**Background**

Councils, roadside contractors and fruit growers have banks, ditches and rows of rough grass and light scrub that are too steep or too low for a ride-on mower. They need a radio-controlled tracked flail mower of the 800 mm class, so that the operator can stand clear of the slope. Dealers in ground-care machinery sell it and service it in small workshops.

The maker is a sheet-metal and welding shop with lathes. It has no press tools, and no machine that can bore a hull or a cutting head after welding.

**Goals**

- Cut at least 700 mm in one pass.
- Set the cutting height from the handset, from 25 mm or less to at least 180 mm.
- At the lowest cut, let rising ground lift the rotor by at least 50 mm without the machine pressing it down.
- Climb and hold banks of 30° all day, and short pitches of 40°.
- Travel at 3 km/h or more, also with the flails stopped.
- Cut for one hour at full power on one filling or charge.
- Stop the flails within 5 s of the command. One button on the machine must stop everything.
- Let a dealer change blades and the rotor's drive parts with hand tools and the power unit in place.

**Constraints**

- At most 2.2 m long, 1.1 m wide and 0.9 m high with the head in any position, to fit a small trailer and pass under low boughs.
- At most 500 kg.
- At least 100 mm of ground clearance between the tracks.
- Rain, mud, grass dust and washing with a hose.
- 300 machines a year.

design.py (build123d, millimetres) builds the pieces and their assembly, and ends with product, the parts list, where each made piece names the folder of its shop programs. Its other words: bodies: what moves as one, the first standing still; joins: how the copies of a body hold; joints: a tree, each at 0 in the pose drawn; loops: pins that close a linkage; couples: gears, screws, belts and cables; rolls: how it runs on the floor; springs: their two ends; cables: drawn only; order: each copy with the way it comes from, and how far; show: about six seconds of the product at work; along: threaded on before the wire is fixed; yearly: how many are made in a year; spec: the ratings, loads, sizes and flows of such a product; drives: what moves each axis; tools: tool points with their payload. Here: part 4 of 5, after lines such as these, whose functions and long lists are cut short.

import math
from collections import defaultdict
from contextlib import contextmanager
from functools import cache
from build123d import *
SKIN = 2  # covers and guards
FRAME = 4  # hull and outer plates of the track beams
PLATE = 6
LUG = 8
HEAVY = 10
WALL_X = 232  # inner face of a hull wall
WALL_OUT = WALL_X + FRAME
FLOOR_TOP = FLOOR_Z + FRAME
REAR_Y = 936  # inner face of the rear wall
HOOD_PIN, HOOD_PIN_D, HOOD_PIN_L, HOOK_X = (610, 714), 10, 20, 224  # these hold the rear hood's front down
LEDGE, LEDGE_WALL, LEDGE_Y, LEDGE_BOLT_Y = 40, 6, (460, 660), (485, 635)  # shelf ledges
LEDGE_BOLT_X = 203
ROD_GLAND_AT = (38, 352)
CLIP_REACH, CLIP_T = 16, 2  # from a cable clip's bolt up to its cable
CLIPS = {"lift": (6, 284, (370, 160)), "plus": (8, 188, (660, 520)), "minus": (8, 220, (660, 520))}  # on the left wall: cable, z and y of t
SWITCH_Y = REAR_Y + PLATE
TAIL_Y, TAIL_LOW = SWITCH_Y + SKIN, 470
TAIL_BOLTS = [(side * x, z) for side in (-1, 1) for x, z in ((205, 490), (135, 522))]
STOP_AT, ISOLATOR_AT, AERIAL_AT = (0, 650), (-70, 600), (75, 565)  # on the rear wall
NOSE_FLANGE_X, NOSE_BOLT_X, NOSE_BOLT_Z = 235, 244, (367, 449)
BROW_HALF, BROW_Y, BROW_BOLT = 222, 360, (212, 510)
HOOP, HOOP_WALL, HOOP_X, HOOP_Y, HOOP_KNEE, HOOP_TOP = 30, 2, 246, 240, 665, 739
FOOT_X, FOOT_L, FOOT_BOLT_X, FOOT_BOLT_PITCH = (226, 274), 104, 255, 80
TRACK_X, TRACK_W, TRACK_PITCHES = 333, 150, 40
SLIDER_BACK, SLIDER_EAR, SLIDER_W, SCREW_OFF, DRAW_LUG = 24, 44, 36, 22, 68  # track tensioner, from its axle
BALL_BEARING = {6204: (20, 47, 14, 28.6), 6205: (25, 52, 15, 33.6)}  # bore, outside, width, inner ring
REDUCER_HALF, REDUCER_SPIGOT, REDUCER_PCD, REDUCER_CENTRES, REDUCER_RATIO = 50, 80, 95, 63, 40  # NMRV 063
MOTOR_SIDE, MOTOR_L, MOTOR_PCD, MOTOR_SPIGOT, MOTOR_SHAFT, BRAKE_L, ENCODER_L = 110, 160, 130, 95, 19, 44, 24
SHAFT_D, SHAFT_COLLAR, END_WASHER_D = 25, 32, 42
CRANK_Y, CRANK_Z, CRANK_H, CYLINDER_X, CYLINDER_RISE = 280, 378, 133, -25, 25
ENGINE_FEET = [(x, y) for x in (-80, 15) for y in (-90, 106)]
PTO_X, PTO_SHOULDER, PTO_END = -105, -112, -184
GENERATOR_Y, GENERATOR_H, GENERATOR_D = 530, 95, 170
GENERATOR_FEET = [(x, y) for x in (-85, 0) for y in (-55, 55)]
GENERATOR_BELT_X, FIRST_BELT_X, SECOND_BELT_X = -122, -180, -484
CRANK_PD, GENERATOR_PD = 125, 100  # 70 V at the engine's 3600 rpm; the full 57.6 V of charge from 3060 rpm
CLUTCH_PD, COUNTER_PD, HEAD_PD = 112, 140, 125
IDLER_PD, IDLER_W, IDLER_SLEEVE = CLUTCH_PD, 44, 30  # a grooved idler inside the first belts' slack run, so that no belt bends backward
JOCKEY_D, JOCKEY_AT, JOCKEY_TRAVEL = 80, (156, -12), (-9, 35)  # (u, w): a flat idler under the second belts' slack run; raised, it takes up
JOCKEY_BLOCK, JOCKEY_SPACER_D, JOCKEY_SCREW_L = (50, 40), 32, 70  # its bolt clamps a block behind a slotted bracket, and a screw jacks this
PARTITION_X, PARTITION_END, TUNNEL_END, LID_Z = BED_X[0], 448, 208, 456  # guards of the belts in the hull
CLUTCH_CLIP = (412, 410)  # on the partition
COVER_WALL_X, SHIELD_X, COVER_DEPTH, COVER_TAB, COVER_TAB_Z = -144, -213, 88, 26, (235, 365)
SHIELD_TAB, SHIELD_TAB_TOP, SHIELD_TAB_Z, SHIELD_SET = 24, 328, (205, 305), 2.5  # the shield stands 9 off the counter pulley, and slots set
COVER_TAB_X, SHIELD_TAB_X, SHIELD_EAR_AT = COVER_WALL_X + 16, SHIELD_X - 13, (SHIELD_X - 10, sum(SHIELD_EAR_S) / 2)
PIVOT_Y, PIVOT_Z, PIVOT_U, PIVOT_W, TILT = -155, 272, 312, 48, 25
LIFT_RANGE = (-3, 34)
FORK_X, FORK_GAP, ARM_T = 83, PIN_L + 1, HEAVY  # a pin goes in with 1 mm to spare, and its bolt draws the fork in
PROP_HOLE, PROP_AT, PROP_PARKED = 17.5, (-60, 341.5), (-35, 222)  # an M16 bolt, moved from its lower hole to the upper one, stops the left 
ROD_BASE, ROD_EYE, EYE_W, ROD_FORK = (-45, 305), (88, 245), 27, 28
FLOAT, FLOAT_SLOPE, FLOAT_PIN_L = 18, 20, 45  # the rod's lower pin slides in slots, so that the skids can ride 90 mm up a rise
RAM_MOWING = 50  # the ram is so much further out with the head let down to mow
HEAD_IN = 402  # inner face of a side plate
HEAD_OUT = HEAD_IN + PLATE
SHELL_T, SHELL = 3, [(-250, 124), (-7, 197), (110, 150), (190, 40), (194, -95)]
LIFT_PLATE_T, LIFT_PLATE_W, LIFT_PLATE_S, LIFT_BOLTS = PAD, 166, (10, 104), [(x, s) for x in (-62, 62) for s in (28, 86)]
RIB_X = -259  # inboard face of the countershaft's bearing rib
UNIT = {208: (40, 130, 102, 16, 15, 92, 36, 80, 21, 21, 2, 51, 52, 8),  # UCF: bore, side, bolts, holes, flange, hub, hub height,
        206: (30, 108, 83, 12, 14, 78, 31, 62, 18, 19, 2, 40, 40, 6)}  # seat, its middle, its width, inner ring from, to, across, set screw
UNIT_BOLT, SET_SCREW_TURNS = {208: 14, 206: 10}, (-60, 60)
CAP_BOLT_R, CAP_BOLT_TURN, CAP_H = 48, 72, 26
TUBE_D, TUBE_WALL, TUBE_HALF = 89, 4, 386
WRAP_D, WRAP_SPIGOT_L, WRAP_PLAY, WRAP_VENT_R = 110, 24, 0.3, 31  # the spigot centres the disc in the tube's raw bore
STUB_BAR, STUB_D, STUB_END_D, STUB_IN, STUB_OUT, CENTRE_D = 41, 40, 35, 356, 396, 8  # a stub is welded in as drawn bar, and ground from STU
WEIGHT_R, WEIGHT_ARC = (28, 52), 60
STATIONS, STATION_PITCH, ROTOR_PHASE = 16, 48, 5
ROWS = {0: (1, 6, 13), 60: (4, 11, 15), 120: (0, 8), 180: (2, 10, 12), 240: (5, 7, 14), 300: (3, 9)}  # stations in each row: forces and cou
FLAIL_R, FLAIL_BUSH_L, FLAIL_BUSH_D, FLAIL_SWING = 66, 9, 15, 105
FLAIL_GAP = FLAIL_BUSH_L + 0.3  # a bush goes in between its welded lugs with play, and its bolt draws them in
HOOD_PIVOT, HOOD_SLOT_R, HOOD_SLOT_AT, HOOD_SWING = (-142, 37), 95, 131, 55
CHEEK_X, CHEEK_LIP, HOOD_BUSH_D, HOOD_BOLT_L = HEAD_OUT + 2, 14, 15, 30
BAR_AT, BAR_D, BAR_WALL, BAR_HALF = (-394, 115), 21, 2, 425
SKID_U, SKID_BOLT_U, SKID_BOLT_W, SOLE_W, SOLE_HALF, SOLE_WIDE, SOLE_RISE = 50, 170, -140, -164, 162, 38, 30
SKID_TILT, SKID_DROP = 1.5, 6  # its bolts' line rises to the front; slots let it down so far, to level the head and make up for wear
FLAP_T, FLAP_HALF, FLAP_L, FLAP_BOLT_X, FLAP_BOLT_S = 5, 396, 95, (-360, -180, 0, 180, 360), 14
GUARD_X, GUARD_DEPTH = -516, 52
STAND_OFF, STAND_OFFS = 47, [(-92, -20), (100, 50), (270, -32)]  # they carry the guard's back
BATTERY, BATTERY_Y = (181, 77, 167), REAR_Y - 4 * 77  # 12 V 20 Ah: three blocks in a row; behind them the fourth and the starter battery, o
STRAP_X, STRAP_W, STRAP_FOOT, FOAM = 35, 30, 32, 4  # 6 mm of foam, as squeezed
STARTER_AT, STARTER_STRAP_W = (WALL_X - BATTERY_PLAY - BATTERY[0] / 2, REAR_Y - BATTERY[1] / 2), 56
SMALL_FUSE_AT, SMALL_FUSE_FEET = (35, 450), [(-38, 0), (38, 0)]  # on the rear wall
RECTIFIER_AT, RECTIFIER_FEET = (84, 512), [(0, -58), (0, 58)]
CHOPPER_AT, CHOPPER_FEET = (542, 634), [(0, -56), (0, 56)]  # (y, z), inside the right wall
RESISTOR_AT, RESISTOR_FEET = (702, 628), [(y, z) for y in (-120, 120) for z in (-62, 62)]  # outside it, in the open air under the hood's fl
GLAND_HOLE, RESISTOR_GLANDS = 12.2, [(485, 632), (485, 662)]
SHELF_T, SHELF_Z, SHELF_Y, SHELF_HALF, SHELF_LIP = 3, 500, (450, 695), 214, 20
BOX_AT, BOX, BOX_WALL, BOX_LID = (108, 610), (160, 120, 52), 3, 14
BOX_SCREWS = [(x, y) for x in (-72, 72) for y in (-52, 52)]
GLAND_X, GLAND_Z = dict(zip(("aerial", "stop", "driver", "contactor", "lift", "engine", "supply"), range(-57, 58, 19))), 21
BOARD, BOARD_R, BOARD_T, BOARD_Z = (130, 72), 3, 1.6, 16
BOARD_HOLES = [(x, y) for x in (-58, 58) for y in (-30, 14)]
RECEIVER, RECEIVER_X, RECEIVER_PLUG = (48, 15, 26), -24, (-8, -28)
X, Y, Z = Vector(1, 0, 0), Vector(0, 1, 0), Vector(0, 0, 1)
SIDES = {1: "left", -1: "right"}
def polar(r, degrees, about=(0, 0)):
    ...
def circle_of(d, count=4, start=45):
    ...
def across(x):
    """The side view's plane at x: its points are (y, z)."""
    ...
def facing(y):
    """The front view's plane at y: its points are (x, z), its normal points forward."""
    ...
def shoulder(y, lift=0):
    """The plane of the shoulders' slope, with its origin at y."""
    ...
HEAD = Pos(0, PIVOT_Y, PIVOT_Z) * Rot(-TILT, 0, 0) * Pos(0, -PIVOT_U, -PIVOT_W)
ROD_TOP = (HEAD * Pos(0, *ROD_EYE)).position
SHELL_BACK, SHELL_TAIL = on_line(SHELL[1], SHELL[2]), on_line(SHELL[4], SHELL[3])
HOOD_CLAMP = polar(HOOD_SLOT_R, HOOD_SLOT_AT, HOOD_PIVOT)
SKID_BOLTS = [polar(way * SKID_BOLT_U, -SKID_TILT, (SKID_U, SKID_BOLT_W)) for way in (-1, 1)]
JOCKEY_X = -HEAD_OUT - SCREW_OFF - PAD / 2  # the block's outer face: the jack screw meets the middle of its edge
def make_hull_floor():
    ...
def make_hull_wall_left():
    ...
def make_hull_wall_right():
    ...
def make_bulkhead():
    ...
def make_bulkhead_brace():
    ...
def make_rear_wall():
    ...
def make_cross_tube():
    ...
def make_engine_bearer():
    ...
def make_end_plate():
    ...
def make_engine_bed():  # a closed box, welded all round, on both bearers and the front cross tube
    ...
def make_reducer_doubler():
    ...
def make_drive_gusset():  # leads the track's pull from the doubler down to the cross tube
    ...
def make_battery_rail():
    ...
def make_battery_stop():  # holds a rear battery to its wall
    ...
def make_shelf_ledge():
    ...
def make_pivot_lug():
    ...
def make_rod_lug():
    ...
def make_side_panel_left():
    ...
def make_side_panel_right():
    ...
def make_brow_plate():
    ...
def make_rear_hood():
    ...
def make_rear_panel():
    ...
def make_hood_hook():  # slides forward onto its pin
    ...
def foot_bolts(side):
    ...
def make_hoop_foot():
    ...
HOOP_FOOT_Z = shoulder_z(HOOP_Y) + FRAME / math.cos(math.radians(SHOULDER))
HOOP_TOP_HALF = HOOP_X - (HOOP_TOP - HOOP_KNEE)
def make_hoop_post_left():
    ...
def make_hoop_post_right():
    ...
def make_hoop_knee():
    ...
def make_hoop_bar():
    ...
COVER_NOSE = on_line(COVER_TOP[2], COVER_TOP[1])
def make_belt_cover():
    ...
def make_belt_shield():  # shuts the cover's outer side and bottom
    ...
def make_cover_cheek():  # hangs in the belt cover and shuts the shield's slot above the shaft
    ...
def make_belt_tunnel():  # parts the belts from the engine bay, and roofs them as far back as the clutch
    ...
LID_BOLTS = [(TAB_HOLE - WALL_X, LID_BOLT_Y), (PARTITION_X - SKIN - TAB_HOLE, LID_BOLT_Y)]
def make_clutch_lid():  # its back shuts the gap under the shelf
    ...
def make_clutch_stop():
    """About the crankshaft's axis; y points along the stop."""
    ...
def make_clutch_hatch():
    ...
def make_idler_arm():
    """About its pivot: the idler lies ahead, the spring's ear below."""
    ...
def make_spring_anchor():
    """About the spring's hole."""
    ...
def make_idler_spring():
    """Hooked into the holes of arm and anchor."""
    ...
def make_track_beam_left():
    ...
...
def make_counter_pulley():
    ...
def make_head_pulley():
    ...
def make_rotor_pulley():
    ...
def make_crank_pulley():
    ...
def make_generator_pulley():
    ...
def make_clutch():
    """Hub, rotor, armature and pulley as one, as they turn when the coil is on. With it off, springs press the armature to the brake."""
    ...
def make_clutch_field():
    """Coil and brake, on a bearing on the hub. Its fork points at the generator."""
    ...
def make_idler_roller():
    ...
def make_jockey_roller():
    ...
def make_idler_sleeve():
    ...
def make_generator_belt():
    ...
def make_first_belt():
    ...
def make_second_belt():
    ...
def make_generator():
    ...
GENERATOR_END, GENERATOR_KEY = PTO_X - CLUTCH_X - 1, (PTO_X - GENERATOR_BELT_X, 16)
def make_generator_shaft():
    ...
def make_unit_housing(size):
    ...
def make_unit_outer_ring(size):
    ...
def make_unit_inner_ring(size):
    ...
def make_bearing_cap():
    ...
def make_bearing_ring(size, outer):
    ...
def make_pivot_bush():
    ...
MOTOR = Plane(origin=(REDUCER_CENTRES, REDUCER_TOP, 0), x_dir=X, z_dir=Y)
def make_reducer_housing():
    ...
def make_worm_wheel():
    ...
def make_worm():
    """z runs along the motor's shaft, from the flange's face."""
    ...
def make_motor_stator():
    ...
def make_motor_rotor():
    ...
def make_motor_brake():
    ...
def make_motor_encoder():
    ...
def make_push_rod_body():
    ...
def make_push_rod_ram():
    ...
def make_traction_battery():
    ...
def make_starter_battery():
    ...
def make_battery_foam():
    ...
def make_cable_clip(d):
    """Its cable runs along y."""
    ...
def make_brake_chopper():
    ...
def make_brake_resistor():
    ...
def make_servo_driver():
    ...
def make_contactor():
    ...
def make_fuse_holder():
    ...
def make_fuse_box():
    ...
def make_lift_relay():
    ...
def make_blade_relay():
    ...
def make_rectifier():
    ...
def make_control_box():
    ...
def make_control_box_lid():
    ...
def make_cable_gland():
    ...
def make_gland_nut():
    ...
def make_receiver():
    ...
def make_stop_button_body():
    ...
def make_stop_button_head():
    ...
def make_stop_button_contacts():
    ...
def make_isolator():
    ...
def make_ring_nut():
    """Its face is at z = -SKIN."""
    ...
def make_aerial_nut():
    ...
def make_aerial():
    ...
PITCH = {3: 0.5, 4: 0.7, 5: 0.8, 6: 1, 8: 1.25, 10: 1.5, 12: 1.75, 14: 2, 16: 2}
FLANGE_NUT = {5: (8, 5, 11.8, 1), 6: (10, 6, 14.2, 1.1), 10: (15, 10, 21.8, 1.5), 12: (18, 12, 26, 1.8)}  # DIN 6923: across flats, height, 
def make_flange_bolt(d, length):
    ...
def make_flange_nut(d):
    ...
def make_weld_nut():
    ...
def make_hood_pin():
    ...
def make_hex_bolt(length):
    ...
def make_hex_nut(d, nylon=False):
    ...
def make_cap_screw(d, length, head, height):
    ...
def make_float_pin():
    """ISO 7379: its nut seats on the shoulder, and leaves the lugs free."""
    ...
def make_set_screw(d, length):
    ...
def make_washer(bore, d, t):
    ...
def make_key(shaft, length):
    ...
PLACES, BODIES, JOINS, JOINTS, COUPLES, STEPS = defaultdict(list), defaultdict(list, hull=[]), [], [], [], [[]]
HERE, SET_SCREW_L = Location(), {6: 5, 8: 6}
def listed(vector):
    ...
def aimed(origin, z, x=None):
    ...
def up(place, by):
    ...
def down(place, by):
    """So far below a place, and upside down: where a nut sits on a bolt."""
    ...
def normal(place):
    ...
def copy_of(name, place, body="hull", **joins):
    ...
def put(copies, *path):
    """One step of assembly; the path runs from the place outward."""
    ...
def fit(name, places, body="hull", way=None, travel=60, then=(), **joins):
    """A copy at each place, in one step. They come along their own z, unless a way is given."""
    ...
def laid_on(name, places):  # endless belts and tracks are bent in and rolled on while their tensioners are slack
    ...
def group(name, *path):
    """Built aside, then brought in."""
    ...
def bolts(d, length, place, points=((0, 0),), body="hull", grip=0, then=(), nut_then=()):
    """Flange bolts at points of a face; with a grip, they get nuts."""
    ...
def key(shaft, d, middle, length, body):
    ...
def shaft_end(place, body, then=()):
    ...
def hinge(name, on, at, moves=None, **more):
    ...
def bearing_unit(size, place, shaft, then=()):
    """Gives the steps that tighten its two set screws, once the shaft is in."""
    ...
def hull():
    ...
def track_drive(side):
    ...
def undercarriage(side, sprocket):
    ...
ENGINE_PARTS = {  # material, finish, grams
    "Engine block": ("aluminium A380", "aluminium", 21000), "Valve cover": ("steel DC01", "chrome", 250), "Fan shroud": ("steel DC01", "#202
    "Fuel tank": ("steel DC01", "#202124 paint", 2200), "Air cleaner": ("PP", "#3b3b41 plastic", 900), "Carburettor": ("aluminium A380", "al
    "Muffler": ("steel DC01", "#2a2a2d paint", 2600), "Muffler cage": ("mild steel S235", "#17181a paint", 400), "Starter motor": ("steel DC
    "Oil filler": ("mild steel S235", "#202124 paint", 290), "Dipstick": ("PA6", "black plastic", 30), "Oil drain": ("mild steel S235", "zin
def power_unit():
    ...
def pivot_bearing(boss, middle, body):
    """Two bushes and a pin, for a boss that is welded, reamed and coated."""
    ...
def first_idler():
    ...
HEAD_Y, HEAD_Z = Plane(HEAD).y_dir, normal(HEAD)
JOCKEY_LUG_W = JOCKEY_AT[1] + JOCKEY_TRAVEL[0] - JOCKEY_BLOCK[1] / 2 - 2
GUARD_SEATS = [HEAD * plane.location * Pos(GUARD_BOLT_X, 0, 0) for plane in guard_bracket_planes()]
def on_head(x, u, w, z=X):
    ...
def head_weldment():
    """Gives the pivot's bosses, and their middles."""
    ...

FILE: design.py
def rotor():
    """Gives each flail's joint the turn that throws it straight out."""
    stations = {k: (ROTOR_PHASE + row, (k - (STATIONS - 1) / 2) * STATION_PITCH) for row, numbers in ROWS.items() for k in numbers}
    thrown = {}
    with group("rotor", -HEAD_Z * 340):
        tube = fit("Rotor tube", HEAD, "rotor")
        for side, name in ((1, "Idle stub"), (-1, "Drive stub")):
            with group(name.lower(), side * X * 100):
                disc = fit("Wrap disc", on_head(side * (TUBE_HALF - WRAP_SPIGOT_L), 0, 0, side * X), "rotor", weld=tube)
                fit(name, on_head(side * STUB_IN, 0, 0, side * X), "rotor", weld=disc)
            face = on_head(side * (TUBE_HALF + PLATE), 0, 0, side * X)
            fit("Balance weight", [face * Rot(0, 0, turn - WEIGHT_ARC / 2) for turn in (-90, 90)], "rotor", weld=disc)
        for turn, x in stations.values():
            row = HEAD * Rot(turn, 0, 0)
            fit("Flail lug", [row * Pos(x + way * (FLAIL_GAP + PLATE) / 2 - PLATE / 2, 0, 0) for way in SIDES], "rotor", -normal(row), weld=tube)
        for k, (turn, x) in sorted(stations.items(), key=lambda item: (-abs(item[1][1]), item[0])):
            body, pin = f"flail {k + 1}", HEAD * Rot(turn, 0, 0) * Pos(x, 0, -FLAIL_R)
            thrown[body] = max(-FLAIL_SWING, min(FLAIL_SWING, (turn - TILT + 180) % 360 - 180))
            hanging = pin * Rot(-thrown[body], 0, 0)
            with group(body, -normal(pin) * 120):
                fit("Flail bush", pin * aimed((-FLAIL_BUSH_L / 2, 0, 0), X, Y), "rotor")
                for way in SIDES:
                    fit("Flail blade", hanging * aimed((way * 0.2, 0, 0), -way * X, way * Y) * BLADE_EYE.location.inverse(), body, way * X, 10)
            inboard = -math.copysign(1, x) * X  # each bolt is drawn toward the middle, away from its side plate
            seat = pin * aimed(inboard * (FLAIL_GAP / 2 + PLATE), inboard, Y)
            fit("Flail bolt", seat, "rotor", travel=37)
            fit("Nylon nut M10", down(seat, FLAIL_GAP + 2 * PLATE), "rotor", travel=16)
            hinge(body, "rotor", pin.position, slack=True)
    hinge("rotor", "head", HEAD.position)
    return thrown


def head_drive():
    for side in SIDES:
        bearing_unit(208, on_head(side * HEAD_OUT, 0, 0, side * X), "rotor")()
    cap = up(on_head(HEAD_OUT, 0, 0), UNIT[208][6])
    fit("Bearing cap", cap, "head")
    fit("Cap screw M6x16", [cap * Pos(*p, 6) for p in circle_of(2 * CAP_BOLT_R, 2, CAP_BOLT_TURN)], "head", travel=30)
    counter = lambda x, z: HEAD * aimed((x, PIVOT_U, PIVOT_W), z, Y)
    set_screws = [bearing_unit(206, counter(RIB_X, X), "countershaft", then=[HEAD_Y * 200]), bearing_unit(206, counter(-HEAD_OUT, -X), "countershaft")]
    shaft = counter(COUNTER_X[0], -X)
    fit("Countershaft", shaft, "countershaft", travel=340)
    for tighten in set_screws:
        tighten()
    fit("Jockey block", HEAD * Pos(JOCKEY_X, *JOCKEY_AT), "head", HEAD_Z, 90, then=[-X * 120])
    jack = lambda w: HEAD * aimed((-HEAD_OUT - SCREW_OFF, JOCKEY_AT[0], w), -Z, X)
    fit("Lock nut M10", jack(JOCKEY_LUG_W - HEAVY), "head", -X)
    fit("Jockey screw", jack(JOCKEY_AT[1] - JOCKEY_BLOCK[1] / 2 - JOCKEY_SCREW_L), "head", travel=JOCKEY_SCREW_L + 2)
    for middle, length in COUNTER_KEYS:
        key(shaft, SHAFT_D, COUNTER_X[0] - middle, length, "countershaft")
    fit("Counter pulley", counter(COUNTER_SEATS[0], X), "countershaft", travel=50, then=[HEAD_Y * 200])
    shaft_end(counter(COUNTER_X[0] + 1, X), "countershaft", [HEAD_Y * 200])
    spots = [on_head(-HEAD_OUT, *p, -X) for p in STAND_OFFS]
    with group("guard back", -X * 120):
        fit("Guard back", HEAD * Pos(-HEAD_OUT - STAND_OFF - SKIN, 0, 0), "head")
        fit("Stand-off", spots, "head", X)
    fit("Flange bolt M6x55", [up(spot, STAND_OFF + SKIN) for spot in spots], "head", travel=57)
    driver = fit("Head pulley", counter(COUNTER_SEATS[1], -X), "countershaft")
    shaft_end(counter(COUNTER_X[1] - 1, -X), "countershaft")
    key(on_head(-STUB_IN, 0, 0, -X), STUB_END_D, STUB_KEY[0] - STUB_IN, STUB_KEY[1], "rotor")
    driven = fit("Rotor pulley", on_head(-JOURNAL_END, 0, 0, -X), "rotor")
    shaft_end(on_head(COUNTER_X[1] - 1, 0, 0, -X), "rotor")
    belts = laid_on("Second belt", [(HEAD * across(x).location, "head") for x in twin(SECOND_BELT_X)])
    jockey = on_head(SECOND_BELT_X, *JOCKEY_AT, -X)
    fit("Jockey spacer", on_head(JOCKEY_X - PLATE, *JOCKEY_AT, -X), "head")
    roller, _ = put([copy_of("Jockey roller", jockey, "jockey"), copy_of("Jockey sleeve", jockey, "head")], -X * 60)
    bolts(12, 75, up(jockey, IDLER_SLEEVE / 2), body="head")
    hinge("countershaft", "hull", shaft.position)  # its bearings are on the head, on the lift's own axis
    hinge("jockey", "head", jockey.position)
    COUPLES.append({"follows": "rotor", "drive": "countershaft", "between": [driven, driver], "belt": belts[0]})
    COUPLES.append({"follows": "jockey", "drive": "countershaft", "between": [roller, driver], "belt": belts[0], "crossed": True})

def head_fittings():
    for side, hand in SIDES.items():
        with group(f"{hand} skid", side * X * 60):
            place = HEAD * Pos(side * HEAD_OUT, SKID_U, SKID_BOLT_W) * Rot(-SKID_TILT, 0, 0) * Pos(0, 0, -SKID_BOLT_W) * Rot(0, 0, 90 - 90 * side)
            sole = fit("Skid sole", place, "head")
            fit("Skid plate", place, "head", weld=sole)
            fit("Skid shoe", place, "head", -normal(place), weld=sole)
        fit("Slot plate", HEAD * Pos(side * (HEAD_IN - SHELL_T / 2) - SHELL_T / 2, 0, 0), "head", -HEAD_Z, 160)
        bolts(10, 25, on_head(side * (HEAD_OUT + FRAME), 0, 0, side * X), [(u, side * w) for u, w in SKID_BOLTS], "head", FRAME + PLATE + SHELL_T)
    tail = HEAD * SHELL_TAIL.location
    fit("Debris flap", up(tail, -FLAP_T), "head", -HEAD_Z, 120)
    fit("Flap strip", up(tail, -FLAP_T - SHELL_T), "head", -HEAD_Z, 120)
    bolts(6, 20, down(tail, FLAP_T + SHELL_T), [(x, -FLAP_BOLT_S) for x in FLAP_BOLT_X], "head", FLAP_T + 2 * SHELL_T)
    back = HEAD * SHELL_BACK.location
    with group("lift bracket", normal(back) * 60):
        plate = fit("Lift plate", back, "head")
        fit("Lift lug", [HEAD * Pos(way * (ROD_FORK + LUG) / 2 - LUG / 2, 0, 0) for way in SIDES], "head", normal(back), weld=plate)
    bolts(10, 25, up(back, LIFT_PLATE_T), LIFT_BOLTS, "head")
    for side in SIDES:
        fit("Hood washer", on_head(side * HEAD_OUT, *HOOD_CLAMP, side * X), "head", travel=10)
    with group("front hood", -HEAD_Y * 200):
        hood = fit("Front hood", HEAD, "hood")
        cheeks = [fit(f"Hood cheek {hand}", HEAD, "hood", side * X, weld=hood) for side, hand in SIDES.items()]
        fit("Hood bar", HEAD * Pos(0, *BAR_AT), "hood", X, 2 * BAR_HALF + 20, weld=cheeks)
    for side in SIDES:
        axis, slot = (on_head(side * HEAD_OUT, *p, side * X) for p in (HOOD_PIVOT, HOOD_CLAMP))
        fit("Hood bush", axis, "head", travel=20)
        for spot, under, washer, t in ((axis, SLEEVES["hood bush"][2], "Hood washer", 2), (slot, CHEEK_X + SKIN - HEAD_OUT, "Large washer M10", 2.5)):
            clamp = fit(washer, up(spot, under), "head", travel=20)
            fit("Lock nut M10", up(spot, under + t), "head", travel=20)
            fit("Hood bolt", up(spot, HOOD_BOLT_L - 10), "head", travel=HOOD_BOLT_L + 2)
    hinge("hood", "head", on_head(0, *HOOD_PIVOT).position, range=[-HOOD_SWING, 0], holds_by=[clamp, cheeks[1]])
    fit("Belt guard", HEAD * Pos(GUARD_X, 0, 0), "head", -X, 120)
    for seat in GUARD_SEATS:
        bolts(6, 10, seat, body="head")


def head():
    hinge("lift", "hull", (0, PIVOT_Y, PIVOT_Z), "head", range=list(LIFT_RANGE), after={"float.slide": 0})
    with group("flail head", -Y * 300):
        with group("head shell, welded, reamed in line and coated"):
            bosses = head_weldment()
        for boss, middle in bosses:
            pivot_bearing(boss, middle, "head")
        thrown = rotor()
        head_drive()
        head_fittings()
    for x in (-FORK_X, FORK_X):
        seat = aimed((x + FORK_GAP / 2 + LUG, PIVOT_Y, PIVOT_Z), X, Y)
        bolts(12, 75, seat)
        fit("Nylon nut M12", down(seat, FORK_GAP + 2 * LUG), travel=18)
    seat = aimed((FORK_X + FORK_GAP / 2 + LUG, *PROP_PARKED), X, Y)
    bolts(16, 80, seat)
    fit("Nylon nut M16", down(seat, FORK_GAP + 2 * LUG), travel=38)
    return thrown


PUSH_ROD = aimed((0, *ROD_BASE), ROD_TOP - Vector(0, *ROD_BASE), X)


def push_rod():
    put([copy_of("Push rod body", PUSH_ROD, "push rod"), copy_of("Push rod ram", PUSH_ROD, "ram")], Z * 300)
    seat = aimed(ROD_TOP - X * (ROD_FORK / 2 + LUG), -X, Y)
    fit("Flange bolt M16x80", seat, "head", travel=120)
    fit("Nylon nut M16", down(seat, ROD_FORK + 2 * LUG), "head", travel=38)
    seat = aimed(PUSH_ROD.position + X * (FLOAT_PIN_L / 2), X, Y)
    fit("Float pin", seat, "push rod", travel=120)
    fit("Flange nut M12", down(seat, FLOAT_PIN_L), "push rod", travel=19)
    JOINTS.append({"name": "float", "type": "turn-slide", "on": "hull", "moves": "push rod", "at": listed(PUSH_ROD.position), "axis": listed((0, *polar(1, -FLOAT_SLOPE))), "about": listed(X),
                   "after": {"ram": RAM_MOWING},  # it has its whole travel with the head let down; a raised head lands on its heels first
                   "range": [0, FLOAT], "holds_by": "load"})  # the head's weight keeps the pin at the slots' front end, until the ground takes that weight
    JOINTS.append({"name": "ram", "type": "slide", "on": "push rod", "moves": "ram", "at": listed(ROD_TOP), "axis": listed(normal(PUSH_ROD))})


def first_stage():
    belts = laid_on("First belt", [(across(x).location, "hull") for x in twin(FIRST_BELT_X)])
    COUPLES.extend({"follows": body, "drive": "crank", "between": [wheel, "Clutch-1"], "belt": belts[0]} for body, wheel in (("countershaft", "Counter pulley-1"), ("first idler", "Idler roller-1")))
    fit("Clutch lid", HERE, travel=55, then=[Y * 25, Z * 300])
    bolts(6, 10, Pos(0, 0, LID_Z + SKIN), LID_BOLTS)
    fit("Belt shield", HERE, way=-Z, travel=230)
    bolts(6, 10, facing(-SKIN).location, [(SHIELD_TAB_X, z) for z in SHIELD_TAB_Z])
    with group("belt cover", Z * 120, -Y * 15, Z * 300):
        fit("Cover cheek", Pos(SHIELD_X - SHIELD_SET - SKIN - 0.5, 0, 0), way=-Z, travel=120, weld=fit("Belt cover", HERE))
    bolts(6, 10, facing(-SKIN).location, [(COVER_TAB_X, z) for z in COVER_TAB_Z])
    bolts(6, 12, COVER_NOSE.location, [SHIELD_EAR_AT], grip=2 * SKIN)


SHELF_TOP = SHELF_Z + SHELF_T
BOX_PLACE = Pos(*BOX_AT, SHELF_TOP)
BATTERY_AT = [*[(0, BATTERY_Y + BATTERY[1] / 2 + k * BATTERY[1]) for k in range(3)], (-STARTER_AT[0], STARTER_AT[1])]


def cable_clips():
    for d, z, ys in CLIPS.values():
        spots = [aimed((WALL_X, y, z), -X, Z) for y in ys]
        fit(f"Cable clip {d}", spots, travel=80, then=[Z * 600])
        for spot in spots:
            bolts(6, 12, up(spot, CLIP_T), grip=CLIP_T + FRAME, then=[-X * 40, Z * 600])
    spot = aimed((PARTITION_X - SKIN, *CLUTCH_CLIP), -X, Z)
    fit("Cable clip 6", spot, travel=45, then=[Z * 600])
    bolts(6, 12, up(spot, CLIP_T), grip=CLIP_T + SKIN, then=[-X * 20, Z * 600], nut_then=[Z * 600])


def brake_resistor():
    on_wall = lambda x, at: aimed((-x, *at), -X, Y)
    fit("Brake resistor", on_wall(WALL_OUT, RESISTOR_AT))
    bolts(5, 12, on_wall(WALL_OUT + 3, RESISTOR_AT), RESISTOR_FEET, grip=3 + FRAME)
    glands = [on_wall(WALL_OUT, at) for at in RESISTOR_GLANDS]
    fit("Cable gland", glands, travel=12)
    fit("Gland nut", [down(gland, FRAME) for gland in glands], travel=12)


def batteries():
    for at in BATTERY_AT:
        fit("Traction battery", Pos(*at, FLOOR_TOP), travel=600)
    fit("Starter battery", Pos(*STARTER_AT, FLOOR_TOP), travel=600)
    for side in SIDES:
        fit("Starter strap", Pos(side * STARTER_AT[0], STARTER_AT[1], FLOOR_TOP), travel=45, then=[-side * X * STARTER_AT[0], Z * 500])
        bolts(6, 10, facing(REAR_Y - SKIN).location, starter_strap_bolts(side))
    with group("battery strap", Z * 600):
        fit("Battery foam", Pos(STRAP_X, 0, FLOOR_TOP), way=Y - Z, travel=30, glue=fit("Battery strap", Pos(STRAP_X, 0, FLOOR_TOP)))
    in_floor, in_wall = battery_strap_bolts()
    bolts(6, 16, Pos(0, 0, FLOOR_TOP + SKIN), [in_floor], grip=SKIN + FRAME)
    bolts(6, 10, facing(REAR_Y - SKIN).location, [in_wall])
    fit("Rectifier", Pos(*RECTIFIER_AT, FLOOR_TOP), travel=600)
    bolts(6, 16, Pos(*RECTIFIER_AT, FLOOR_TOP + 3), RECTIFIER_FEET, grip=3 + FRAME)
    fit("Cable gland", facing(0).location * Pos(*ROD_GLAND_AT), travel=12)


def controls():
    with group("controls", Z * 300):
        fit("Shelf", Pos(0, 0, SHELF_Z))
        for name, (at, feet) in zip(("Servo driver", "Contactor", "Fuse holder", "Lift relay", "Blade relay", "Control box"), SHELF_UNITS):
            box = fit(name, Pos(*at, SHELF_TOP))
            bolts(5, 12, Pos(*at, SHELF_TOP + 3), feet, grip=3 + SHELF_T)
        glands = [BOX_PLACE * aimed((x, BOX[1] / 2, GLAND_Z), Y, Z) for x in GLAND_X.values()]
        fit("Cable gland", glands, travel=12)
        fit("Gland nut", [down(gland, BOX_WALL) for gland in glands], travel=12)
        board = up(BOX_PLACE, BOARD_Z)
        fit("Control board", board)
        fit("Pan screw M3x8", [board * Pos(*p, BOARD_T) for p in BOARD_HOLES])
        fit("Receiver", BOX_PLACE * Pos(RECEIVER_X, BOX_WALL + (RECEIVER[1] - BOX[1]) / 2, BOX_WALL), glue=box)  # on double-sided tape
        fit("Control box lid", up(BOX_PLACE, BOX[2]))
        fit("Pan screw M4x25", [BOX_PLACE * Pos(*p, BOX[2] + BOX_LID) for p in BOX_SCREWS])
    bolts(6, 10, Pos(0, 0, SHELF_TOP), [(side * LEDGE_BOLT_X, y) for side in SIDES for y in LEDGE_BOLT_Y])
    chopper = aimed((-WALL_X, *CHOPPER_AT), X, Y)
    fit("Brake chopper", chopper, travel=20, then=[Z * 300])
    bolts(5, 12, up(chopper, 3), CHOPPER_FEET, grip=3 + FRAME, then=[X * 20, Z * 300])
    fit("Fuse box", facing(REAR_Y).location * Pos(*SMALL_FUSE_AT), then=[Z * 300])
    bolts(5, 10, facing(REAR_Y - 3).location * Pos(*SMALL_FUSE_AT), SMALL_FUSE_FEET, then=[Z * 300])
    on_wall = lambda at: aimed((at[0], SWITCH_Y, at[1]), Y, -X)
    put([copy_of(f"Stop button {part}", on_wall(STOP_AT)) for part in ("body", "head")], Y * 20)
    fit("Stop button nut", up(on_wall(STOP_AT), SKIN - PLATE), way=-Y, travel=20)
    fit("Stop button contacts", on_wall(STOP_AT), way=-Y, travel=20)
    fit("Isolator", on_wall(ISOLATOR_AT), way=-Y)
    fit("Isolator nut", down(on_wall(ISOLATOR_AT), SKIN), way=Y)
    fit("Aerial", on_wall(AERIAL_AT), travel=20)
    fit("Aerial nut", down(on_wall(AERIAL_AT), PLATE), travel=20)


def covers():
    feet = shoulder(HOOP_Y).location
    for side, hand in SIDES.items():
        fit(f"Side panel {hand}", HERE, way=normal(feet) - Y, travel=200)
        bolts(6, 10, facing(-SKIN).location, [(side * NOSE_BOLT_X, z) for z in NOSE_BOLT_Z])
    with group("hoop", Z * 300):
        top, knee = Vector(HOOP_TOP_HALF, HOOP_Y, HOOP_TOP), Vector(HOOP_X, HOOP_Y, HOOP_KNEE)
        bar = fit("Hoop bar", aimed(top, -X, Z))
        knees = {1: aimed(knee, Z - X, Z + X), -1: aimed(top - X * (2 * HOOP_TOP_HALF), -Z - X, Z - X)}
        for side, hand in SIDES.items():
            post = fit(f"Hoop post {hand}", Pos(side * HOOP_X, HOOP_Y, HOOP_FOOT_Z), way=-Z, weld=fit("Hoop knee", knees[side], way=side * X, weld=bar))
            fit("Hoop foot", feet * Pos(side * FOOT_BOLT_X, 0, 0) * Rot(0, 0, 90 - 90 * side), way=-Z, weld=post)
    for side in SIDES:
        bolts(6, 20, up(feet, FRAME), foot_bolts(side))
    brow = shoulder(BROW_BOLT[1]).location
    fit("Brow plate", brow)
    bolts(6, 12, up(brow, SKIN), [(side * BROW_BOLT[0], 0) for side in SIDES], grip=2 * SKIN, nut_then=[Y * 70, Z * 200])
    with group("rear hood", Y * 80, Z * 320):
        hood = fit("Rear hood", HERE)
        fit("Rear panel", HERE, way=Y, weld=hood)
        fit("Hood hook", [Pos(side * HOOK_X - FRAME / 2, 0, 0) for side in SIDES], way=-Z, weld=hood)
    bolts(6, 10, aimed((0, TAIL_Y, 0), Y, -X), TAIL_BOLTS)


hull()
first_idler()
cable_clips()
brake_resistor()
TRACK_DRIVES = {side: track_drive(side) for side in SIDES}
ROAD_WHEELS = [wheel for side, (sprocket, _) in TRACK_DRIVES.items() for wheel in undercarriage(side, sprocket)]
batteries()
power_unit()
THROWN = head()
push_rod()
first_stage()
controls()
covers()


def copies(name, piece):
    return [place * piece for place in PLACES[name]]


if __name__ == "__main__":
    assembly = Compound(children=[
        *copies("Hull floor", make_hull_floor()),  # Hull floor
        *copies("Hull wall left", make_hull_wall_left()),  # Hull wall left
        *copies("Hull wall right", make_hull_wall_right()),  # Hull wall right
        *copies("Bulkhead", make_bulkhead()),  # Bulkhead
        *copies("Rear wall", make_rear_wall()),  # Rear wall
        *copies("Bulkhead brace", make_bulkhead_brace()),  # Bulkhead brace
        *copies("Cross tube", make_cross_tube()),  # Cross tube
        *copies("End plate", make_end_plate()),  # End plate
        *copies("Engine bed", make_engine_bed()),  # Engine bed
        *copies("Engine bearer", make_engine_bearer()),  # Engine bearer
        *copies("Belt tunnel", make_belt_tunnel()),  # Belt tunnel
        *copies("Clutch stop", make_clutch_stop()),  # Clutch stop
        *copies("Spring anchor", make_spring_anchor()),  # Spring anchor
        *copies("Battery stop", make_battery_stop()),  # Battery stop
        *copies("Reducer doubler", make_reducer_doubler()),  # Reducer doubler
        *copies("Drive gusset", make_drive_gusset()),  # Drive gusset
        *copies("Weld nut", make_weld_nut()),  # Weld nut
        *copies("Battery rail", make_battery_rail()),  # Battery rail
        *copies("Shelf ledge", make_shelf_ledge()),  # Shelf ledge
        *copies("Hood pin", make_hood_pin()),  # Hood pin
        *copies("Pivot lug", make_pivot_lug()),  # Pivot lug
        *copies("Rod lug", make_rod_lug()),  # Rod lug
        *copies("Idler arm", make_idler_arm()),  # Idler arm
        *copies("Idler spring", make_idler_spring()),  # Idler spring
        *copies("Large washer M12", make_washer(13, 37, 3)),  # Large washer M12
        *copies("Flange bolt M12x65", make_flange_bolt(12, 65)),  # Flange bolt M12x65
        *copies("First idler spacer", make_first_idler_spacer()),  # First idler spacer
        *copies("Idler roller", make_idler_roller()),  # Idler roller
        *copies("Idler sleeve", make_idler_sleeve()),  # Idler sleeve
        *copies("Flange nut M12", make_flange_nut(12)),  # Flange nut M12
        *copies("Cable clip 6", make_cable_clip(6)),  # Cable clip 6
        *copies("Flange bolt M6x12", make_flange_bolt(6, 12)),  # Flange bolt M6x12
        *copies("Flange nut M6", make_flange_nut(6)),  # Flange nut M6
        *copies("Cable clip 8", make_cable_clip(8)),  # Cable clip 8
        *copies("Reducer housing", make_reducer_housing()),  # Reducer housing
        *copies("Worm wheel", make_worm_wheel()),  # Worm wheel
        *copies("Worm", make_worm()),  # Worm
        *copies("Motor stator", make_motor_stator()),  # Motor stator
        *copies("Motor rotor", make_motor_rotor()),  # Motor rotor
        *copies("Motor brake", make_motor_brake()),  # Motor brake
        *copies("Motor encoder", make_motor_encoder()),  # Motor encoder
        *copies("Key 6x6x28", make_key(19, 28)),  # Key 6x6x28
        *copies("Flange bolt M8x25", make_flange_bolt(8, 25)),  # Flange bolt M8x25
        *copies("Bearing carrier", make_bearing_carrier()),  # Bearing carrier
        *copies("Flange bolt M8x35", make_flange_bolt(8, 35)),  # Flange bolt M8x35
        *copies("Drive shaft", make_drive_shaft()),  # Drive shaft
        *copies("Key 8x7x80", make_key(25, 80)),  # Key 8x7x80
        *copies("Key 8x7x36", make_key(25, 36)),  # Key 8x7x36
        *copies("End washer", make_end_washer()),  # End washer
        *copies("Shaft end bolt", make_flange_bolt(10, 25)),  # Shaft end bolt
        *copies("Bearing 6205 outer ring", make_bearing_ring(6205, True)),  # Bearing 6205 outer ring
        *copies("Bearing 6205 inner ring", make_bearing_ring(6205, False)),  # Bearing 6205 inner ring
        *copies("Key 8x7x32", make_key(25, 32)),  # Key 8x7x32
        *copies("Sprocket hub", make_sprocket_hub()),  # Sprocket hub
        *copies("Sprocket", make_sprocket()),  # Sprocket
        *copies("Track beam left", make_track_beam_left()),  # Track beam left
        *copies("Beam inner plate", make_beam_inner_plate()),  # Beam inner plate
        *copies("Beam pad", make_beam_pad()),  # Beam pad
        *copies("Cover tab", make_cover_tab()),  # Cover tab
        *copies("Tension lug", make_tension_lug()),  # Tension lug
        *copies("Track wheel", make_track_wheel()),  # Track wheel
        *copies("Bearing 6204 outer ring", make_bearing_ring(6204, True)),  # Bearing 6204 outer ring
        *copies("Bearing 6204 inner ring", make_bearing_ring(6204, False)),  # Bearing 6204 inner ring
        *copies("Wheel axle", make_wheel_axle()),  # Wheel axle
        *copies("Wheel spacer", make_wheel_spacer()),  # Wheel spacer
        *copies("Tension slider", make_tension_slider()),  # Tension slider
        *copies("Flange bolt M12x110", make_flange_bolt(12, 110)),  # Flange bolt M12x110
        *copies("Flange bolt M12x100", make_flange_bolt(12, 100)),  # Flange bolt M12x100
        *copies("Lock nut M10", make_hex_nut(10)),  # Lock nut M10
        *copies("Tension screw", make_hex_bolt(60)),  # Tension screw
        *copies("Flange bolt M10x20", make_flange_bolt(10, 20)),  # Flange bolt M10x20
        *copies("Track", make_track()),  # Track
        *copies("Sprocket cover", make_sprocket_cover()),  # Sprocket cover
        *copies("Flange bolt M6x10", make_flange_bolt(6, 10)),  # Flange bolt M6x10
        *copies("Track beam right", make_track_beam_right()),  # Track beam right
        *copies("Traction battery", make_traction_battery()),  # Traction battery
        *copies("Battery strap", make_battery_strap()),  # Battery strap
        *copies("Battery foam", make_battery_foam()),  # Battery foam
        *copies("Flange bolt M6x16", make_flange_bolt(6, 16)),  # Flange bolt M6x16
        *copies("Starter battery", make_starter_battery()),  # Starter battery
        *copies("Starter strap", make_starter_strap()),  # Starter strap
        *copies("Rectifier", make_rectifier()),  # Rectifier
        *copies("Cable gland", make_cable_gland()),  # Cable gland
        *copies("Generator", make_generator()),  # Generator
        *copies("Generator shaft", make_generator_shaft()),  # Generator shaft
        *copies("Key 8x7x16", make_key(25, 16)),  # Key 8x7x16
        *copies("Generator pulley", make_generator_pulley()),  # Generator pulley
        *copies("Flange bolt M10x25", make_flange_bolt(10, 25)),  # Flange bolt M10x25
        *copies("Engine block", make_engine_block()),  # Engine block
        *copies("Valve cover", make_valve_cover()),  # Valve cover
        *copies("Fan shroud", make_fan_shroud()),  # Fan shroud
        *copies("Fuel tank", make_fuel_tank()),  # Fuel tank
        *copies("Air cleaner", make_air_cleaner()),  # Air cleaner
        *copies("Carburettor", make_carburettor()),  # Carburettor
        *copies("Muffler", make_muffler()),  # Muffler
        *copies("Muffler cage", make_muffler_cage()),  # Muffler cage
        *copies("Starter motor", make_starter_motor()),  # Starter motor
        *copies("Oil filler", make_oil_filler()),  # Oil filler
        *copies("Dipstick", make_dipstick()),  # Dipstick
        *copies("Oil drain", make_oil_drain()),  # Oil drain
        *copies("Crankshaft", make_crankshaft()),  # Crankshaft
        *copies("Key 8x7x63", make_key(25, 63)),  # Key 8x7x63
        *copies("Crank pulley", make_crank_pulley()),  # Crank pulley
        *copies("Clutch", make_clutch()),  # Clutch
        *copies("Clutch field", make_clutch_field()),  # Clutch field
        *copies("Clutch bolt", make_flange_bolt(10, 40)),  # Clutch bolt
        *copies("Clutch hatch", make_clutch_hatch()),  # Clutch hatch
        *copies("Generator belt", make_generator_belt()),  # Generator belt
        *copies("Head shell", make_head_shell()),  # Head shell
        *copies("Side plate left", make_side_plate_left()),  # Side plate left
        *copies("Weld bush M14", make_weld_bush_m14()),  # Weld bush M14
        *copies("Weld bush M10", make_weld_bush_m10()),  # Weld bush M10
        *copies("Side plate right", make_side_plate_right()),  # Side plate right
        *copies("Guard bracket", make_guard_bracket()),  # Guard bracket
        *copies("Nut strip", make_nut_strip()),  # Nut strip
        *copies("Bearing rib", make_bearing_rib()),  # Bearing rib
        *copies("Shaft guard", make_shaft_guard()),  # Shaft guard
        *copies("Head arm", make_head_arm()),  # Head arm
        *copies("Pivot boss", make_pivot_boss()),  # Pivot boss
        *copies("Pivot bush", make_pivot_bush()),  # Pivot bush
        *copies("Pivot pin", make_pivot_pin()),  # Pivot pin
        *copies("Rotor tube", make_rotor_tube()),  # Rotor tube
        *copies("Idle stub", make_idle_stub()),  # Idle stub
        *copies("Balance weight", make_balance_weight()),  # Balance weight
        *copies("Wrap disc", make_wrap_disc()),  # Wrap disc
        *copies("Drive stub", make_drive_stub()),  # Drive stub
        *copies("Flail lug", make_flail_lug()),  # Flail lug
        *copies("Flail bush", make_flail_bush()),  # Flail bush
        *copies("Flail blade", make_flail_blade()),  # Flail blade
        *copies("Flail bolt", make_hex_bolt(35)),  # Flail bolt
        *copies("Nylon nut M10", make_hex_nut(10, True)),  # Nylon nut M10
        *copies("UCF208 housing", make_unit_housing(208)),  # UCF208 housing
        *copies("UCF208 outer ring", make_unit_outer_ring(208)),  # UCF208 outer ring
        *copies("UCF208 inner ring", make_unit_inner_ring(208)),  # UCF208 inner ring
        *copies("Flange bolt M14x30", make_flange_bolt(14, 30)),  # Flange bolt M14x30
        *copies("Set screw M8", make_set_screw(8, 6)),  # Set screw M8
        *copies("Bearing cap", make_bearing_cap()),  # Bearing cap
        *copies("Cap screw M6x16", make_cap_screw(6, 16, 10, 6)),  # Cap screw M6x16
        *copies("UCF206 housing", make_unit_housing(206)),  # UCF206 housing
        *copies("UCF206 outer ring", make_unit_outer_ring(206)),  # UCF206 outer ring
        *copies("UCF206 inner ring", make_unit_inner_ring(206)),  # UCF206 inner ring
        *copies("Flange bolt M10x35", make_flange_bolt(10, 35)),  # Flange bolt M10x35
        *copies("Flange nut M10", make_flange_nut(10)),  # Flange nut M10
        *copies("Countershaft", make_countershaft()),  # Countershaft
        *copies("Set screw M6", make_set_screw(6, 5)),  # Set screw M6
        *copies("Counter pulley", make_counter_pulley()),  # Counter pulley
        *copies("Guard back", make_guard_back()),  # Guard back
        *copies("Stand-off", make_stand_off()),  # Stand-off
        *copies("Flange bolt M6x55", make_flange_bolt(6, 55)),  # Flange bolt M6x55
        *copies("Head pulley", make_head_pulley()),  # Head pulley
        *copies("Key 10x8x28", make_key(35, 28)),  # Key 10x8x28
        *copies("Rotor pulley", make_rotor_pulley()),  # Rotor pulley
        *copies("Second belt", make_second_belt()),  # Second belt
        *copies("Jockey bracket", make_jockey_bracket()),  # Jockey bracket
        *copies("Jockey block", make_jockey_block()),  # Jockey block
        *copies("Jockey screw", make_hex_bolt(JOCKEY_SCREW_L)),  # Jockey screw
        *copies("Jockey spacer", make_jockey_spacer()),  # Jockey spacer
        *copies("Jockey roller", make_jockey_roller()),  # Jockey roller
        *copies("Jockey sleeve", make_idler_sleeve()),  # Jockey sleeve
        *copies("Skid sole", make_skid_sole()),  # Skid sole
        *copies("Skid plate", make_skid_plate()),  # Skid plate
        *copies("Skid shoe", make_skid_shoe()),  # Skid shoe
        *copies("Slot plate", make_slot_plate()),  # Slot plate
        *copies("Debris flap", make_debris_flap()),  # Debris flap
        *copies("Flap strip", make_flap_strip()),  # Flap strip
        *copies("Flange bolt M6x20", make_flange_bolt(6, 20)),  # Flange bolt M6x20
        *copies("Lift plate", make_lift_plate()),  # Lift plate
        *copies("Lift lug", make_lift_lug()),  # Lift lug
        *copies("Hood washer", make_washer(10.5, 20, 2)),  # Hood washer
        *copies("Front hood", make_front_hood()),  # Front hood
        *copies("Hood cheek left", make_hood_cheek_left()),  # Hood cheek left
        *copies("Hood cheek right", make_hood_cheek_right()),  # Hood cheek right
        *copies("Hood bar", make_hood_bar()),  # Hood bar
        *copies("Hood bush", make_hood_bush()),  # Hood bush
        *copies("Large washer M10", make_washer(10.5, 30, 2.5)),  # Large washer M10
        *copies("Hood bolt", make_hex_bolt(HOOD_BOLT_L)),  # Hood bolt
        *copies("Belt guard", make_belt_guard()),  # Belt guard
        *copies("Flange bolt M12x75", make_flange_bolt(12, 75)),  # Flange bolt M12x75
        *copies("Nylon nut M12", make_hex_nut(12, True)),  # Nylon nut M12
        *copies("Push rod body", make_push_rod_body()),  # Push rod body
        *copies("Push rod ram", make_push_rod_ram()),  # Push rod ram
        *copies("Flange bolt M16x80", make_flange_bolt(16, 80)),  # Flange bolt M16x80
        *copies("Float pin", make_float_pin()),  # Float pin
        *copies("Nylon nut M16", make_hex_nut(16, True)),  # Nylon nut M16
        *copies("First belt", make_first_belt()),  # First belt
        *copies("Belt shield", make_belt_shield()),  # Belt shield
        *copies("Belt cover", make_belt_cover()),  # Belt cover
        *copies("Cover cheek", make_cover_cheek()),  # Cover cheek
        *copies("Clutch lid", make_clutch_lid()),  # Clutch lid
        *copies("Shelf", make_shelf()),  # Shelf
        *copies("Servo driver", make_servo_driver()),  # Servo driver
        *copies("Flange bolt M5x12", make_flange_bolt(5, 12)),  # Flange bolt M5x12
        *copies("Flange nut M5", make_flange_nut(5)),  # Flange nut M5
        *copies("Contactor", make_contactor()),  # Contactor
        *copies("Brake chopper", make_brake_chopper()),  # Brake chopper
        *copies("Brake resistor", make_brake_resistor()),  # Brake resistor
        *copies("Fuse holder", make_fuse_holder()),  # Fuse holder
        *copies("Lift relay", make_lift_relay()),  # Lift relay
        *copies("Blade relay", make_blade_relay()),  # Blade relay
        *copies("Control box", make_control_box()),  # Control box
        *copies("Gland nut", make_gland_nut()),  # Gland nut
        *copies("Control board", make_control_board()),  # Control board
        *copies("Pan screw M3x8", make_cap_screw(3, 8, 5.6, 2.4)),  # Pan screw M3x8
        *copies("Receiver", make_receiver()),  # Receiver
        *copies("Control box lid", make_control_box_lid()),  # Control box lid
        *copies("Pan screw M4x25", make_cap_screw(4, 25, 8, 3.1)),  # Pan screw M4x25
        *copies("Fuse box", make_fuse_box()),  # Fuse box
        *copies("Flange bolt M5x10", make_flange_bolt(5, 10)),  # Flange bolt M5x10
        *copies("Stop button body", make_stop_button_body()),  # Stop button body
        *copies("Stop button head", make_stop_button_head()),  # Stop button head
        *copies("Stop button nut", make_ring_nut()),  # Stop button nut
        *copies("Stop button contacts", make_stop_button_contacts()),  # Stop button contacts
        *copies("Isolator", make_isolator()),  # Isolator
        *copies("Isolator nut", make_ring_nut()),  # Isolator nut
        *copies("Aerial", make_aerial()),  # Aerial
        *copies("Aerial nut", make_aerial_nut()),  # Aerial nut
        *copies("Side panel left", make_side_panel_left()),  # Side panel left
        *copies("Side panel right", make_side_panel_right()),  # Side panel right
        *copies("Hoop bar", make_hoop_bar()),  # Hoop bar
        *copies("Hoop knee", make_hoop_knee()),  # Hoop knee
        *copies("Hoop post left", make_hoop_post_left()),  # Hoop post left
        *copies("Hoop foot", make_hoop_foot()),  # Hoop foot
        *copies("Hoop post right", make_hoop_post_right()),  # Hoop post right
        *copies("Brow plate", make_brow_plate()),  # Brow plate
        *copies("Rear hood", make_rear_hood()),  # Rear hood
        *copies("Rear panel", make_rear_panel()),  # Rear panel
        *copies("Hood hook", make_hood_hook()),  # Hood hook
    ])

# ======== Product
BLACK, ORANGE, ZINC = "#1c1e1f paint", "#f4551e paint", "zinc steel"
MADE = [  # material, finish, pieces
    ("mild steel S235", BLACK, ["Hull floor", "Hull wall left", "Hull wall right", "Bulkhead", "Rear wall", "Cross tube", "End plate", "Engine bed", "Reducer doubler", "Battery rail",
                                "Shelf ledge", "Pivot lug", "Rod lug", "Track beam left", "Track beam right", "Beam inner plate", "Beam pad", "Cover tab", "Tension lug",
                                "Tension slider", "Head shell", "Side plate left", "Side plate right", "Nut strip", "Bearing rib", "Head arm", "Pivot boss", "Lift plate", "Lift lug",
                                "Slot plate", "Guard bracket", "Flap strip", "Shelf", "Bearing carrier", "Bulkhead brace", "Battery stop", "Drive gusset", "Shaft guard", "Weld bush M10", "Weld bush M14",
                                "Engine bearer", "Clutch stop", "Idler arm", "Spring anchor", "Balance weight", "Jockey bracket", "Jockey block", "Stand-off"]),
    ("mild steel S235", ORANGE, ["Hoop post left", "Hoop post right", "Hoop knee", "Hoop bar", "Hoop foot", "Hood bar", "Skid plate", "Skid sole", "Skid shoe", "Sprocket cover", "Hood hook"]),
    ("steel DC01", ORANGE, ["Side panel left", "Side panel right", "Brow plate", "Rear hood", "Rear panel", "Front hood", "Hood cheek left", "Hood cheek right", "Belt guard"]),
    ("steel DC01", BLACK, ["Belt cover", "Belt shield", "Guard back", "Battery strap", "Starter strap", "Cover cheek", "Belt tunnel", "Clutch lid", "Clutch hatch"]),
    ("structural steel S355", BLACK, ["Rotor tube", "Wrap disc", "Idle stub", "Drive stub", "Flail lug"]),
    ("mild steel S235", ZINC, ["End washer", "Hood bush", "Wheel spacer", "First idler spacer", "Jockey spacer"]),
    ("spring steel", ZINC, ["Idler spring"]),
    ("steel C45", "blackened steel", ["Drive shaft", "Countershaft", "Sprocket hub", "Wheel axle", "Pivot pin", "Flail bush"]),
    ("alloy steel 42CrMo4", "#55585c paint", ["Flail blade"]),
    ("wear steel 450 HB", BLACK, ["Sprocket"]),
    ("cast iron", BLACK, ["Track wheel"]),
    ("rubber EPDM", "black rubber", ["Debris flap"]),
    ("FR4", "green plastic", ["Control board"])]
STANDARD = {"Hood pin": "ISO2338 10x20", "Set screw M6": "ISO4026 M6x5", "Set screw M8": "ISO4026 M8x6",
            "Tension screw": "ISO4017 M10x60", "Jockey screw": f"ISO4017 M10x{JOCKEY_SCREW_L}", "Lock nut M10": "ISO4032 M10", "Flail bolt": "ISO4017 M10x35", "Nylon nut M10": "ISO7040 M10", "Nylon nut M12": "ISO7040 M12", "Nylon nut M16": "ISO7040 M16",
            "Hood bolt": "ISO4017 M10x30", "Hood washer": "ISO7089 M10", "Pan screw M3x8": "ISO7045 M3x8", "Pan screw M4x25": "ISO7045 M4x25", "Cable gland": "GLAND M12"}


def bought(name, material, finish, grams, threads=(), **more):
    return {"bought": name, "material": material, "finish": finish, "grams": round(grams, 1), **({"threads": list(threads)} if threads else {}), **more}


def thread(d, start, way, length, male=False, pitch=None):
    return {"male": male, "d": d, "pitch": pitch or PITCH[d], "from": listed(start), "to": listed(Vector(start) + way * length)}


def small_parts():
    for name in PLACES:
        sizes = [int(n) for n in name.split()[-1].lstrip("M").split("x") if n.isdigit()]
        if name.startswith("Flange bolt"):
            d, length = sizes
            yield name, bought(f"serrated hex flange bolt M{d} x {length}, class 8.8, zinc plated, DIN 6921", "steel, class 8.8", ZINC, 0.0062 * d * d * (length + 3 * d), [thread(d, (0, 0, 0), -Z, length, True)])
        elif name.startswith("Flange nut"):
            d, = sizes
            yield name, bought(f"serrated flange nut M{d}, class 8, zinc plated, DIN 6923", "steel, class 8", ZINC, 0.012 * d ** 3, [thread(d, (0, 0, 0), Z, FLANGE_NUT[d][1])])
        elif name.startswith("Key"):
            yield name, bought("parallel key DIN6885 A {} x {} x {}, steel C45".format(*sizes), "steel C45", "bright steel", 0.0075 * math.prod(sizes))


def bearings():
    for size, grams in ((6204, (68, 38)), (6205, (82, 47))):
        name = "deep groove ball bearing {}-2RS, sealed, {} x {} x {}".format(size, *BALL_BEARING[size])
        yield from ((f"Bearing {size} {ring} ring", bought(name, "bearing steel 100Cr6", "bright steel", g)) for ring, g in zip(("outer", "inner"), grams))
    for size, grams in ((206, (800, 170, 130)), (208, (1280, 341, 279))):
        bore, _, pitch, *_, high = UNIT[size][:7]
        end, ring, screw = UNIT[size][-3:]
        name = f"square four-bolt flange bearing, self-aligning, sealed, {bore} bore, bolts {pitch} apart" + ", with bosses for a cap" * (size == 208)
        for_cap = [thread(6, (*p, high), -Z, 16) for p in circle_of(2 * CAP_BOLT_R, 2, CAP_BOLT_TURN) if size == 208]
        yield f"UCF{size} housing", bought(name, "cast iron", "#26282b paint", grams[0], for_cap)
        yield f"UCF{size} outer ring", bought(name, "bearing steel 100Cr6 with rubber seals", "bright steel", grams[1])
        yield f"UCF{size} inner ring", bought(name, "bearing steel 100Cr6", "bright steel", grams[2], 
                                              [thread(screw, (*polar(ring / 2, turn), end - 5), -Vector(*polar(1, turn)), (ring - bore) / 2) for turn in SET_SCREW_TURNS])


ENGINE = "petrol engine, single cylinder OHV, 452 cc, 9.2 kW at 3600 rpm, shaft 25 x 72, 12 V electric start with relay, 10 A charging coil, throttle servo, oil switch, extended oil filler and drain"
SERVO = "brushless servo motor 48 V 1500 W, 3000 rpm, 4.8 N m, 110 frame, with spring brake 48 V 20 W and incremental encoder"
REDUCER = "worm gear reducer NMRV063, 40:1, 25 mm hollow shaft, oil bath with lip seals"
ACTUATOR = "electro-hydraulic push rod actuator 48 V 300 W, 6 kN both ways, 327 closed, 56 stroke, 15 mm/s, with check valves and a relief valve at 7.5 kN"
GENERATOR = "permanent magnet generator 56 V 4 kW at 3600 rpm, 5000 rpm at most, foot mounted"
CLUTCH = f"electromagnetic blade clutch and brake 12 V 48 W, 110 N m, spring brake 7 N m, with pulley of 2 B grooves, {CLUTCH_PD} pitch diameter, 25 bore"  # it stops the flails in 3.5 s
IDLER = f"V-belt idler pulley, 2 B grooves, {IDLER_PD} pitch diameter, with sealed ball bearings, 12 mm bore"
JOCKEY = f"flat belt idler pulley {JOCKEY_D} x {IDLER_W}, with sealed ball bearings, 12 mm bore"
STOP = "emergency stop button 22 mm, 40 mm head, twist release, 2 NC"
ISOLATOR = "battery isolator switch 48 V 150 A with key and two auxiliary poles 12 V 10 A, 22 mm panel hole"
AERIAL = "2.4 GHz whip aerial with bulkhead base"
ENCLOSURE = "sealed ABS enclosure 160 x 120 x 66, IP65, with mounting feet and brass inserts"
BOUGHT = {
    **{name: {"bought": standard} for name, standard in STANDARD.items()}, **dict(small_parts()), **dict(bearings()),
    **{name: bought(ENGINE, *facts, [thread(10, (*p, -CRANK_H), Z, 26) for p in ENGINE_FEET if name == "Engine block"]) for name, facts in ENGINE_PARTS.items()},
    "Shaft end bolt": bought("hex flange bolt M10 x 25 with thread-locking patch, class 8.8, zinc plated", "steel, class 8.8", ZINC, 34, [thread(10, (0, 0, 0), -Z, 25, True)]),
    "Clutch bolt": bought("hex flange bolt M10 x 40 with thread-locking patch, class 8.8, zinc plated", "steel, class 8.8", ZINC, 43, [thread(10, (0, 0, 0), -Z, 40, True)]),
    "Cap screw M6x16": bought("socket cap screw M6 x 16 with thread-locking patch, class 8.8, black", "steel, class 8.8", "blackened steel", 6, [thread(6, (0, 0, 0), -Z, 16, True)]),
    "Float pin": bought(f"socket shoulder screw 16 x {FLOAT_PIN_L}, M12, class 12.9, ISO 7379", "alloy steel 42CrMo4", "blackened steel", 120, [thread(12, (0, 0, -FLOAT_PIN_L), -Z, 18, True)]),
    "Large washer M10": bought("large washer ISO7093 M10, 30 x 2.5, zinc steel", "mild steel S235", ZINC, 12),
    "Large washer M12": bought("large washer ISO7093 M12, 37 x 3, zinc steel", "mild steel S235", ZINC, 22),
    "Weld nut": bought("hexagon weld nut with flange M6, ISO 21670", "mild steel S235", BLACK, 6, [thread(6, (0, 0, 0), Z, 7)]),
    "Gland nut": bought("lock nut M12 x 1.5 for a cable gland", "PA6", "black plastic", 1, [thread(12, (0, 0, 0), Z, 5, pitch=1.5)]),
    **{f"Cable clip {d}": bought(f"rubber-lined P-clip for {d} mm cable, 15 wide, M6 hole", "mild steel S235", ZINC, 7) for d in (6, 8)},
    "Battery foam": bought("self-adhesive EPDM foam tape 30 x 6", "foam", "black rubber", 10),
    "Fuse box": bought("sealed fuse box with blade fuse 32 V 10 A and a minus terminal", "PA6", "black plastic", 40),
    "Crankshaft": bought(ENGINE, "steel C45", "bright steel", 1900, [thread(10, (0, 0, PTO_X - PTO_END), -Z, END_TAP)]),
    "Generator": bought(GENERATOR, "aluminium A380", "aluminium", 7400, [thread(10, (*p, -GENERATOR_H), Z, 24) for p in GENERATOR_FEET]),
    "Generator shaft": bought(GENERATOR, "steel C45", "bright steel", 3050, [thread(10, (0, 0, GENERATOR_END), -Z, END_TAP)]),
    "Reducer housing": bought(REDUCER, "aluminium A380", "#3d6ea8 paint", 3900, [*[thread(8, (*p, way * REDUCER_HALF), -way * Z, 16) for way in SIDES for p in circle_of(REDUCER_PCD)],
                                                                              *[thread(8, MOTOR.from_local_coords(p), -Y, 14) for p in circle_of(MOTOR_PCD)]]),
    "Worm wheel": bought(REDUCER, "phosphor bronze", "bronze", 1700),
    "Worm": bought(REDUCER, "case-hardening steel 16MnCr5", "bright steel", 600),
    "Motor stator": bought(SERVO, "aluminium 6063-T6", "#202124 paint", 4500),
    "Motor rotor": bought(SERVO, "steel C45", "bright steel", 2100),
    "Motor brake": bought(SERVO, "mild steel S235", "#202124 paint", 1200),
    "Motor encoder": bought(SERVO, "PA6", "black plastic", 200),
    "Push rod body": bought(ACTUATOR, "aluminium 6061-T6", "#202124 paint", 6200),
    "Push rod ram": bought(ACTUATOR, "steel C45", "chrome", 1000),
    "Track": bought(f"rubber track {TRACK_W} x 66 x {TRACK_PITCHES} with steel cores and cords", "rubber NR", "#38393d rubber", 11000),
    "Clutch": bought(CLUTCH, "mild steel S235", ZINC, 3200),
    "Clutch field": bought(CLUTCH, "mild steel S235", ZINC, 1200),
    "Crank pulley": bought(f"V-belt pulley, 1 SPA groove, {CRANK_PD} pitch diameter, 25 bore with keyway", "cast iron", "blackened steel", 1200),
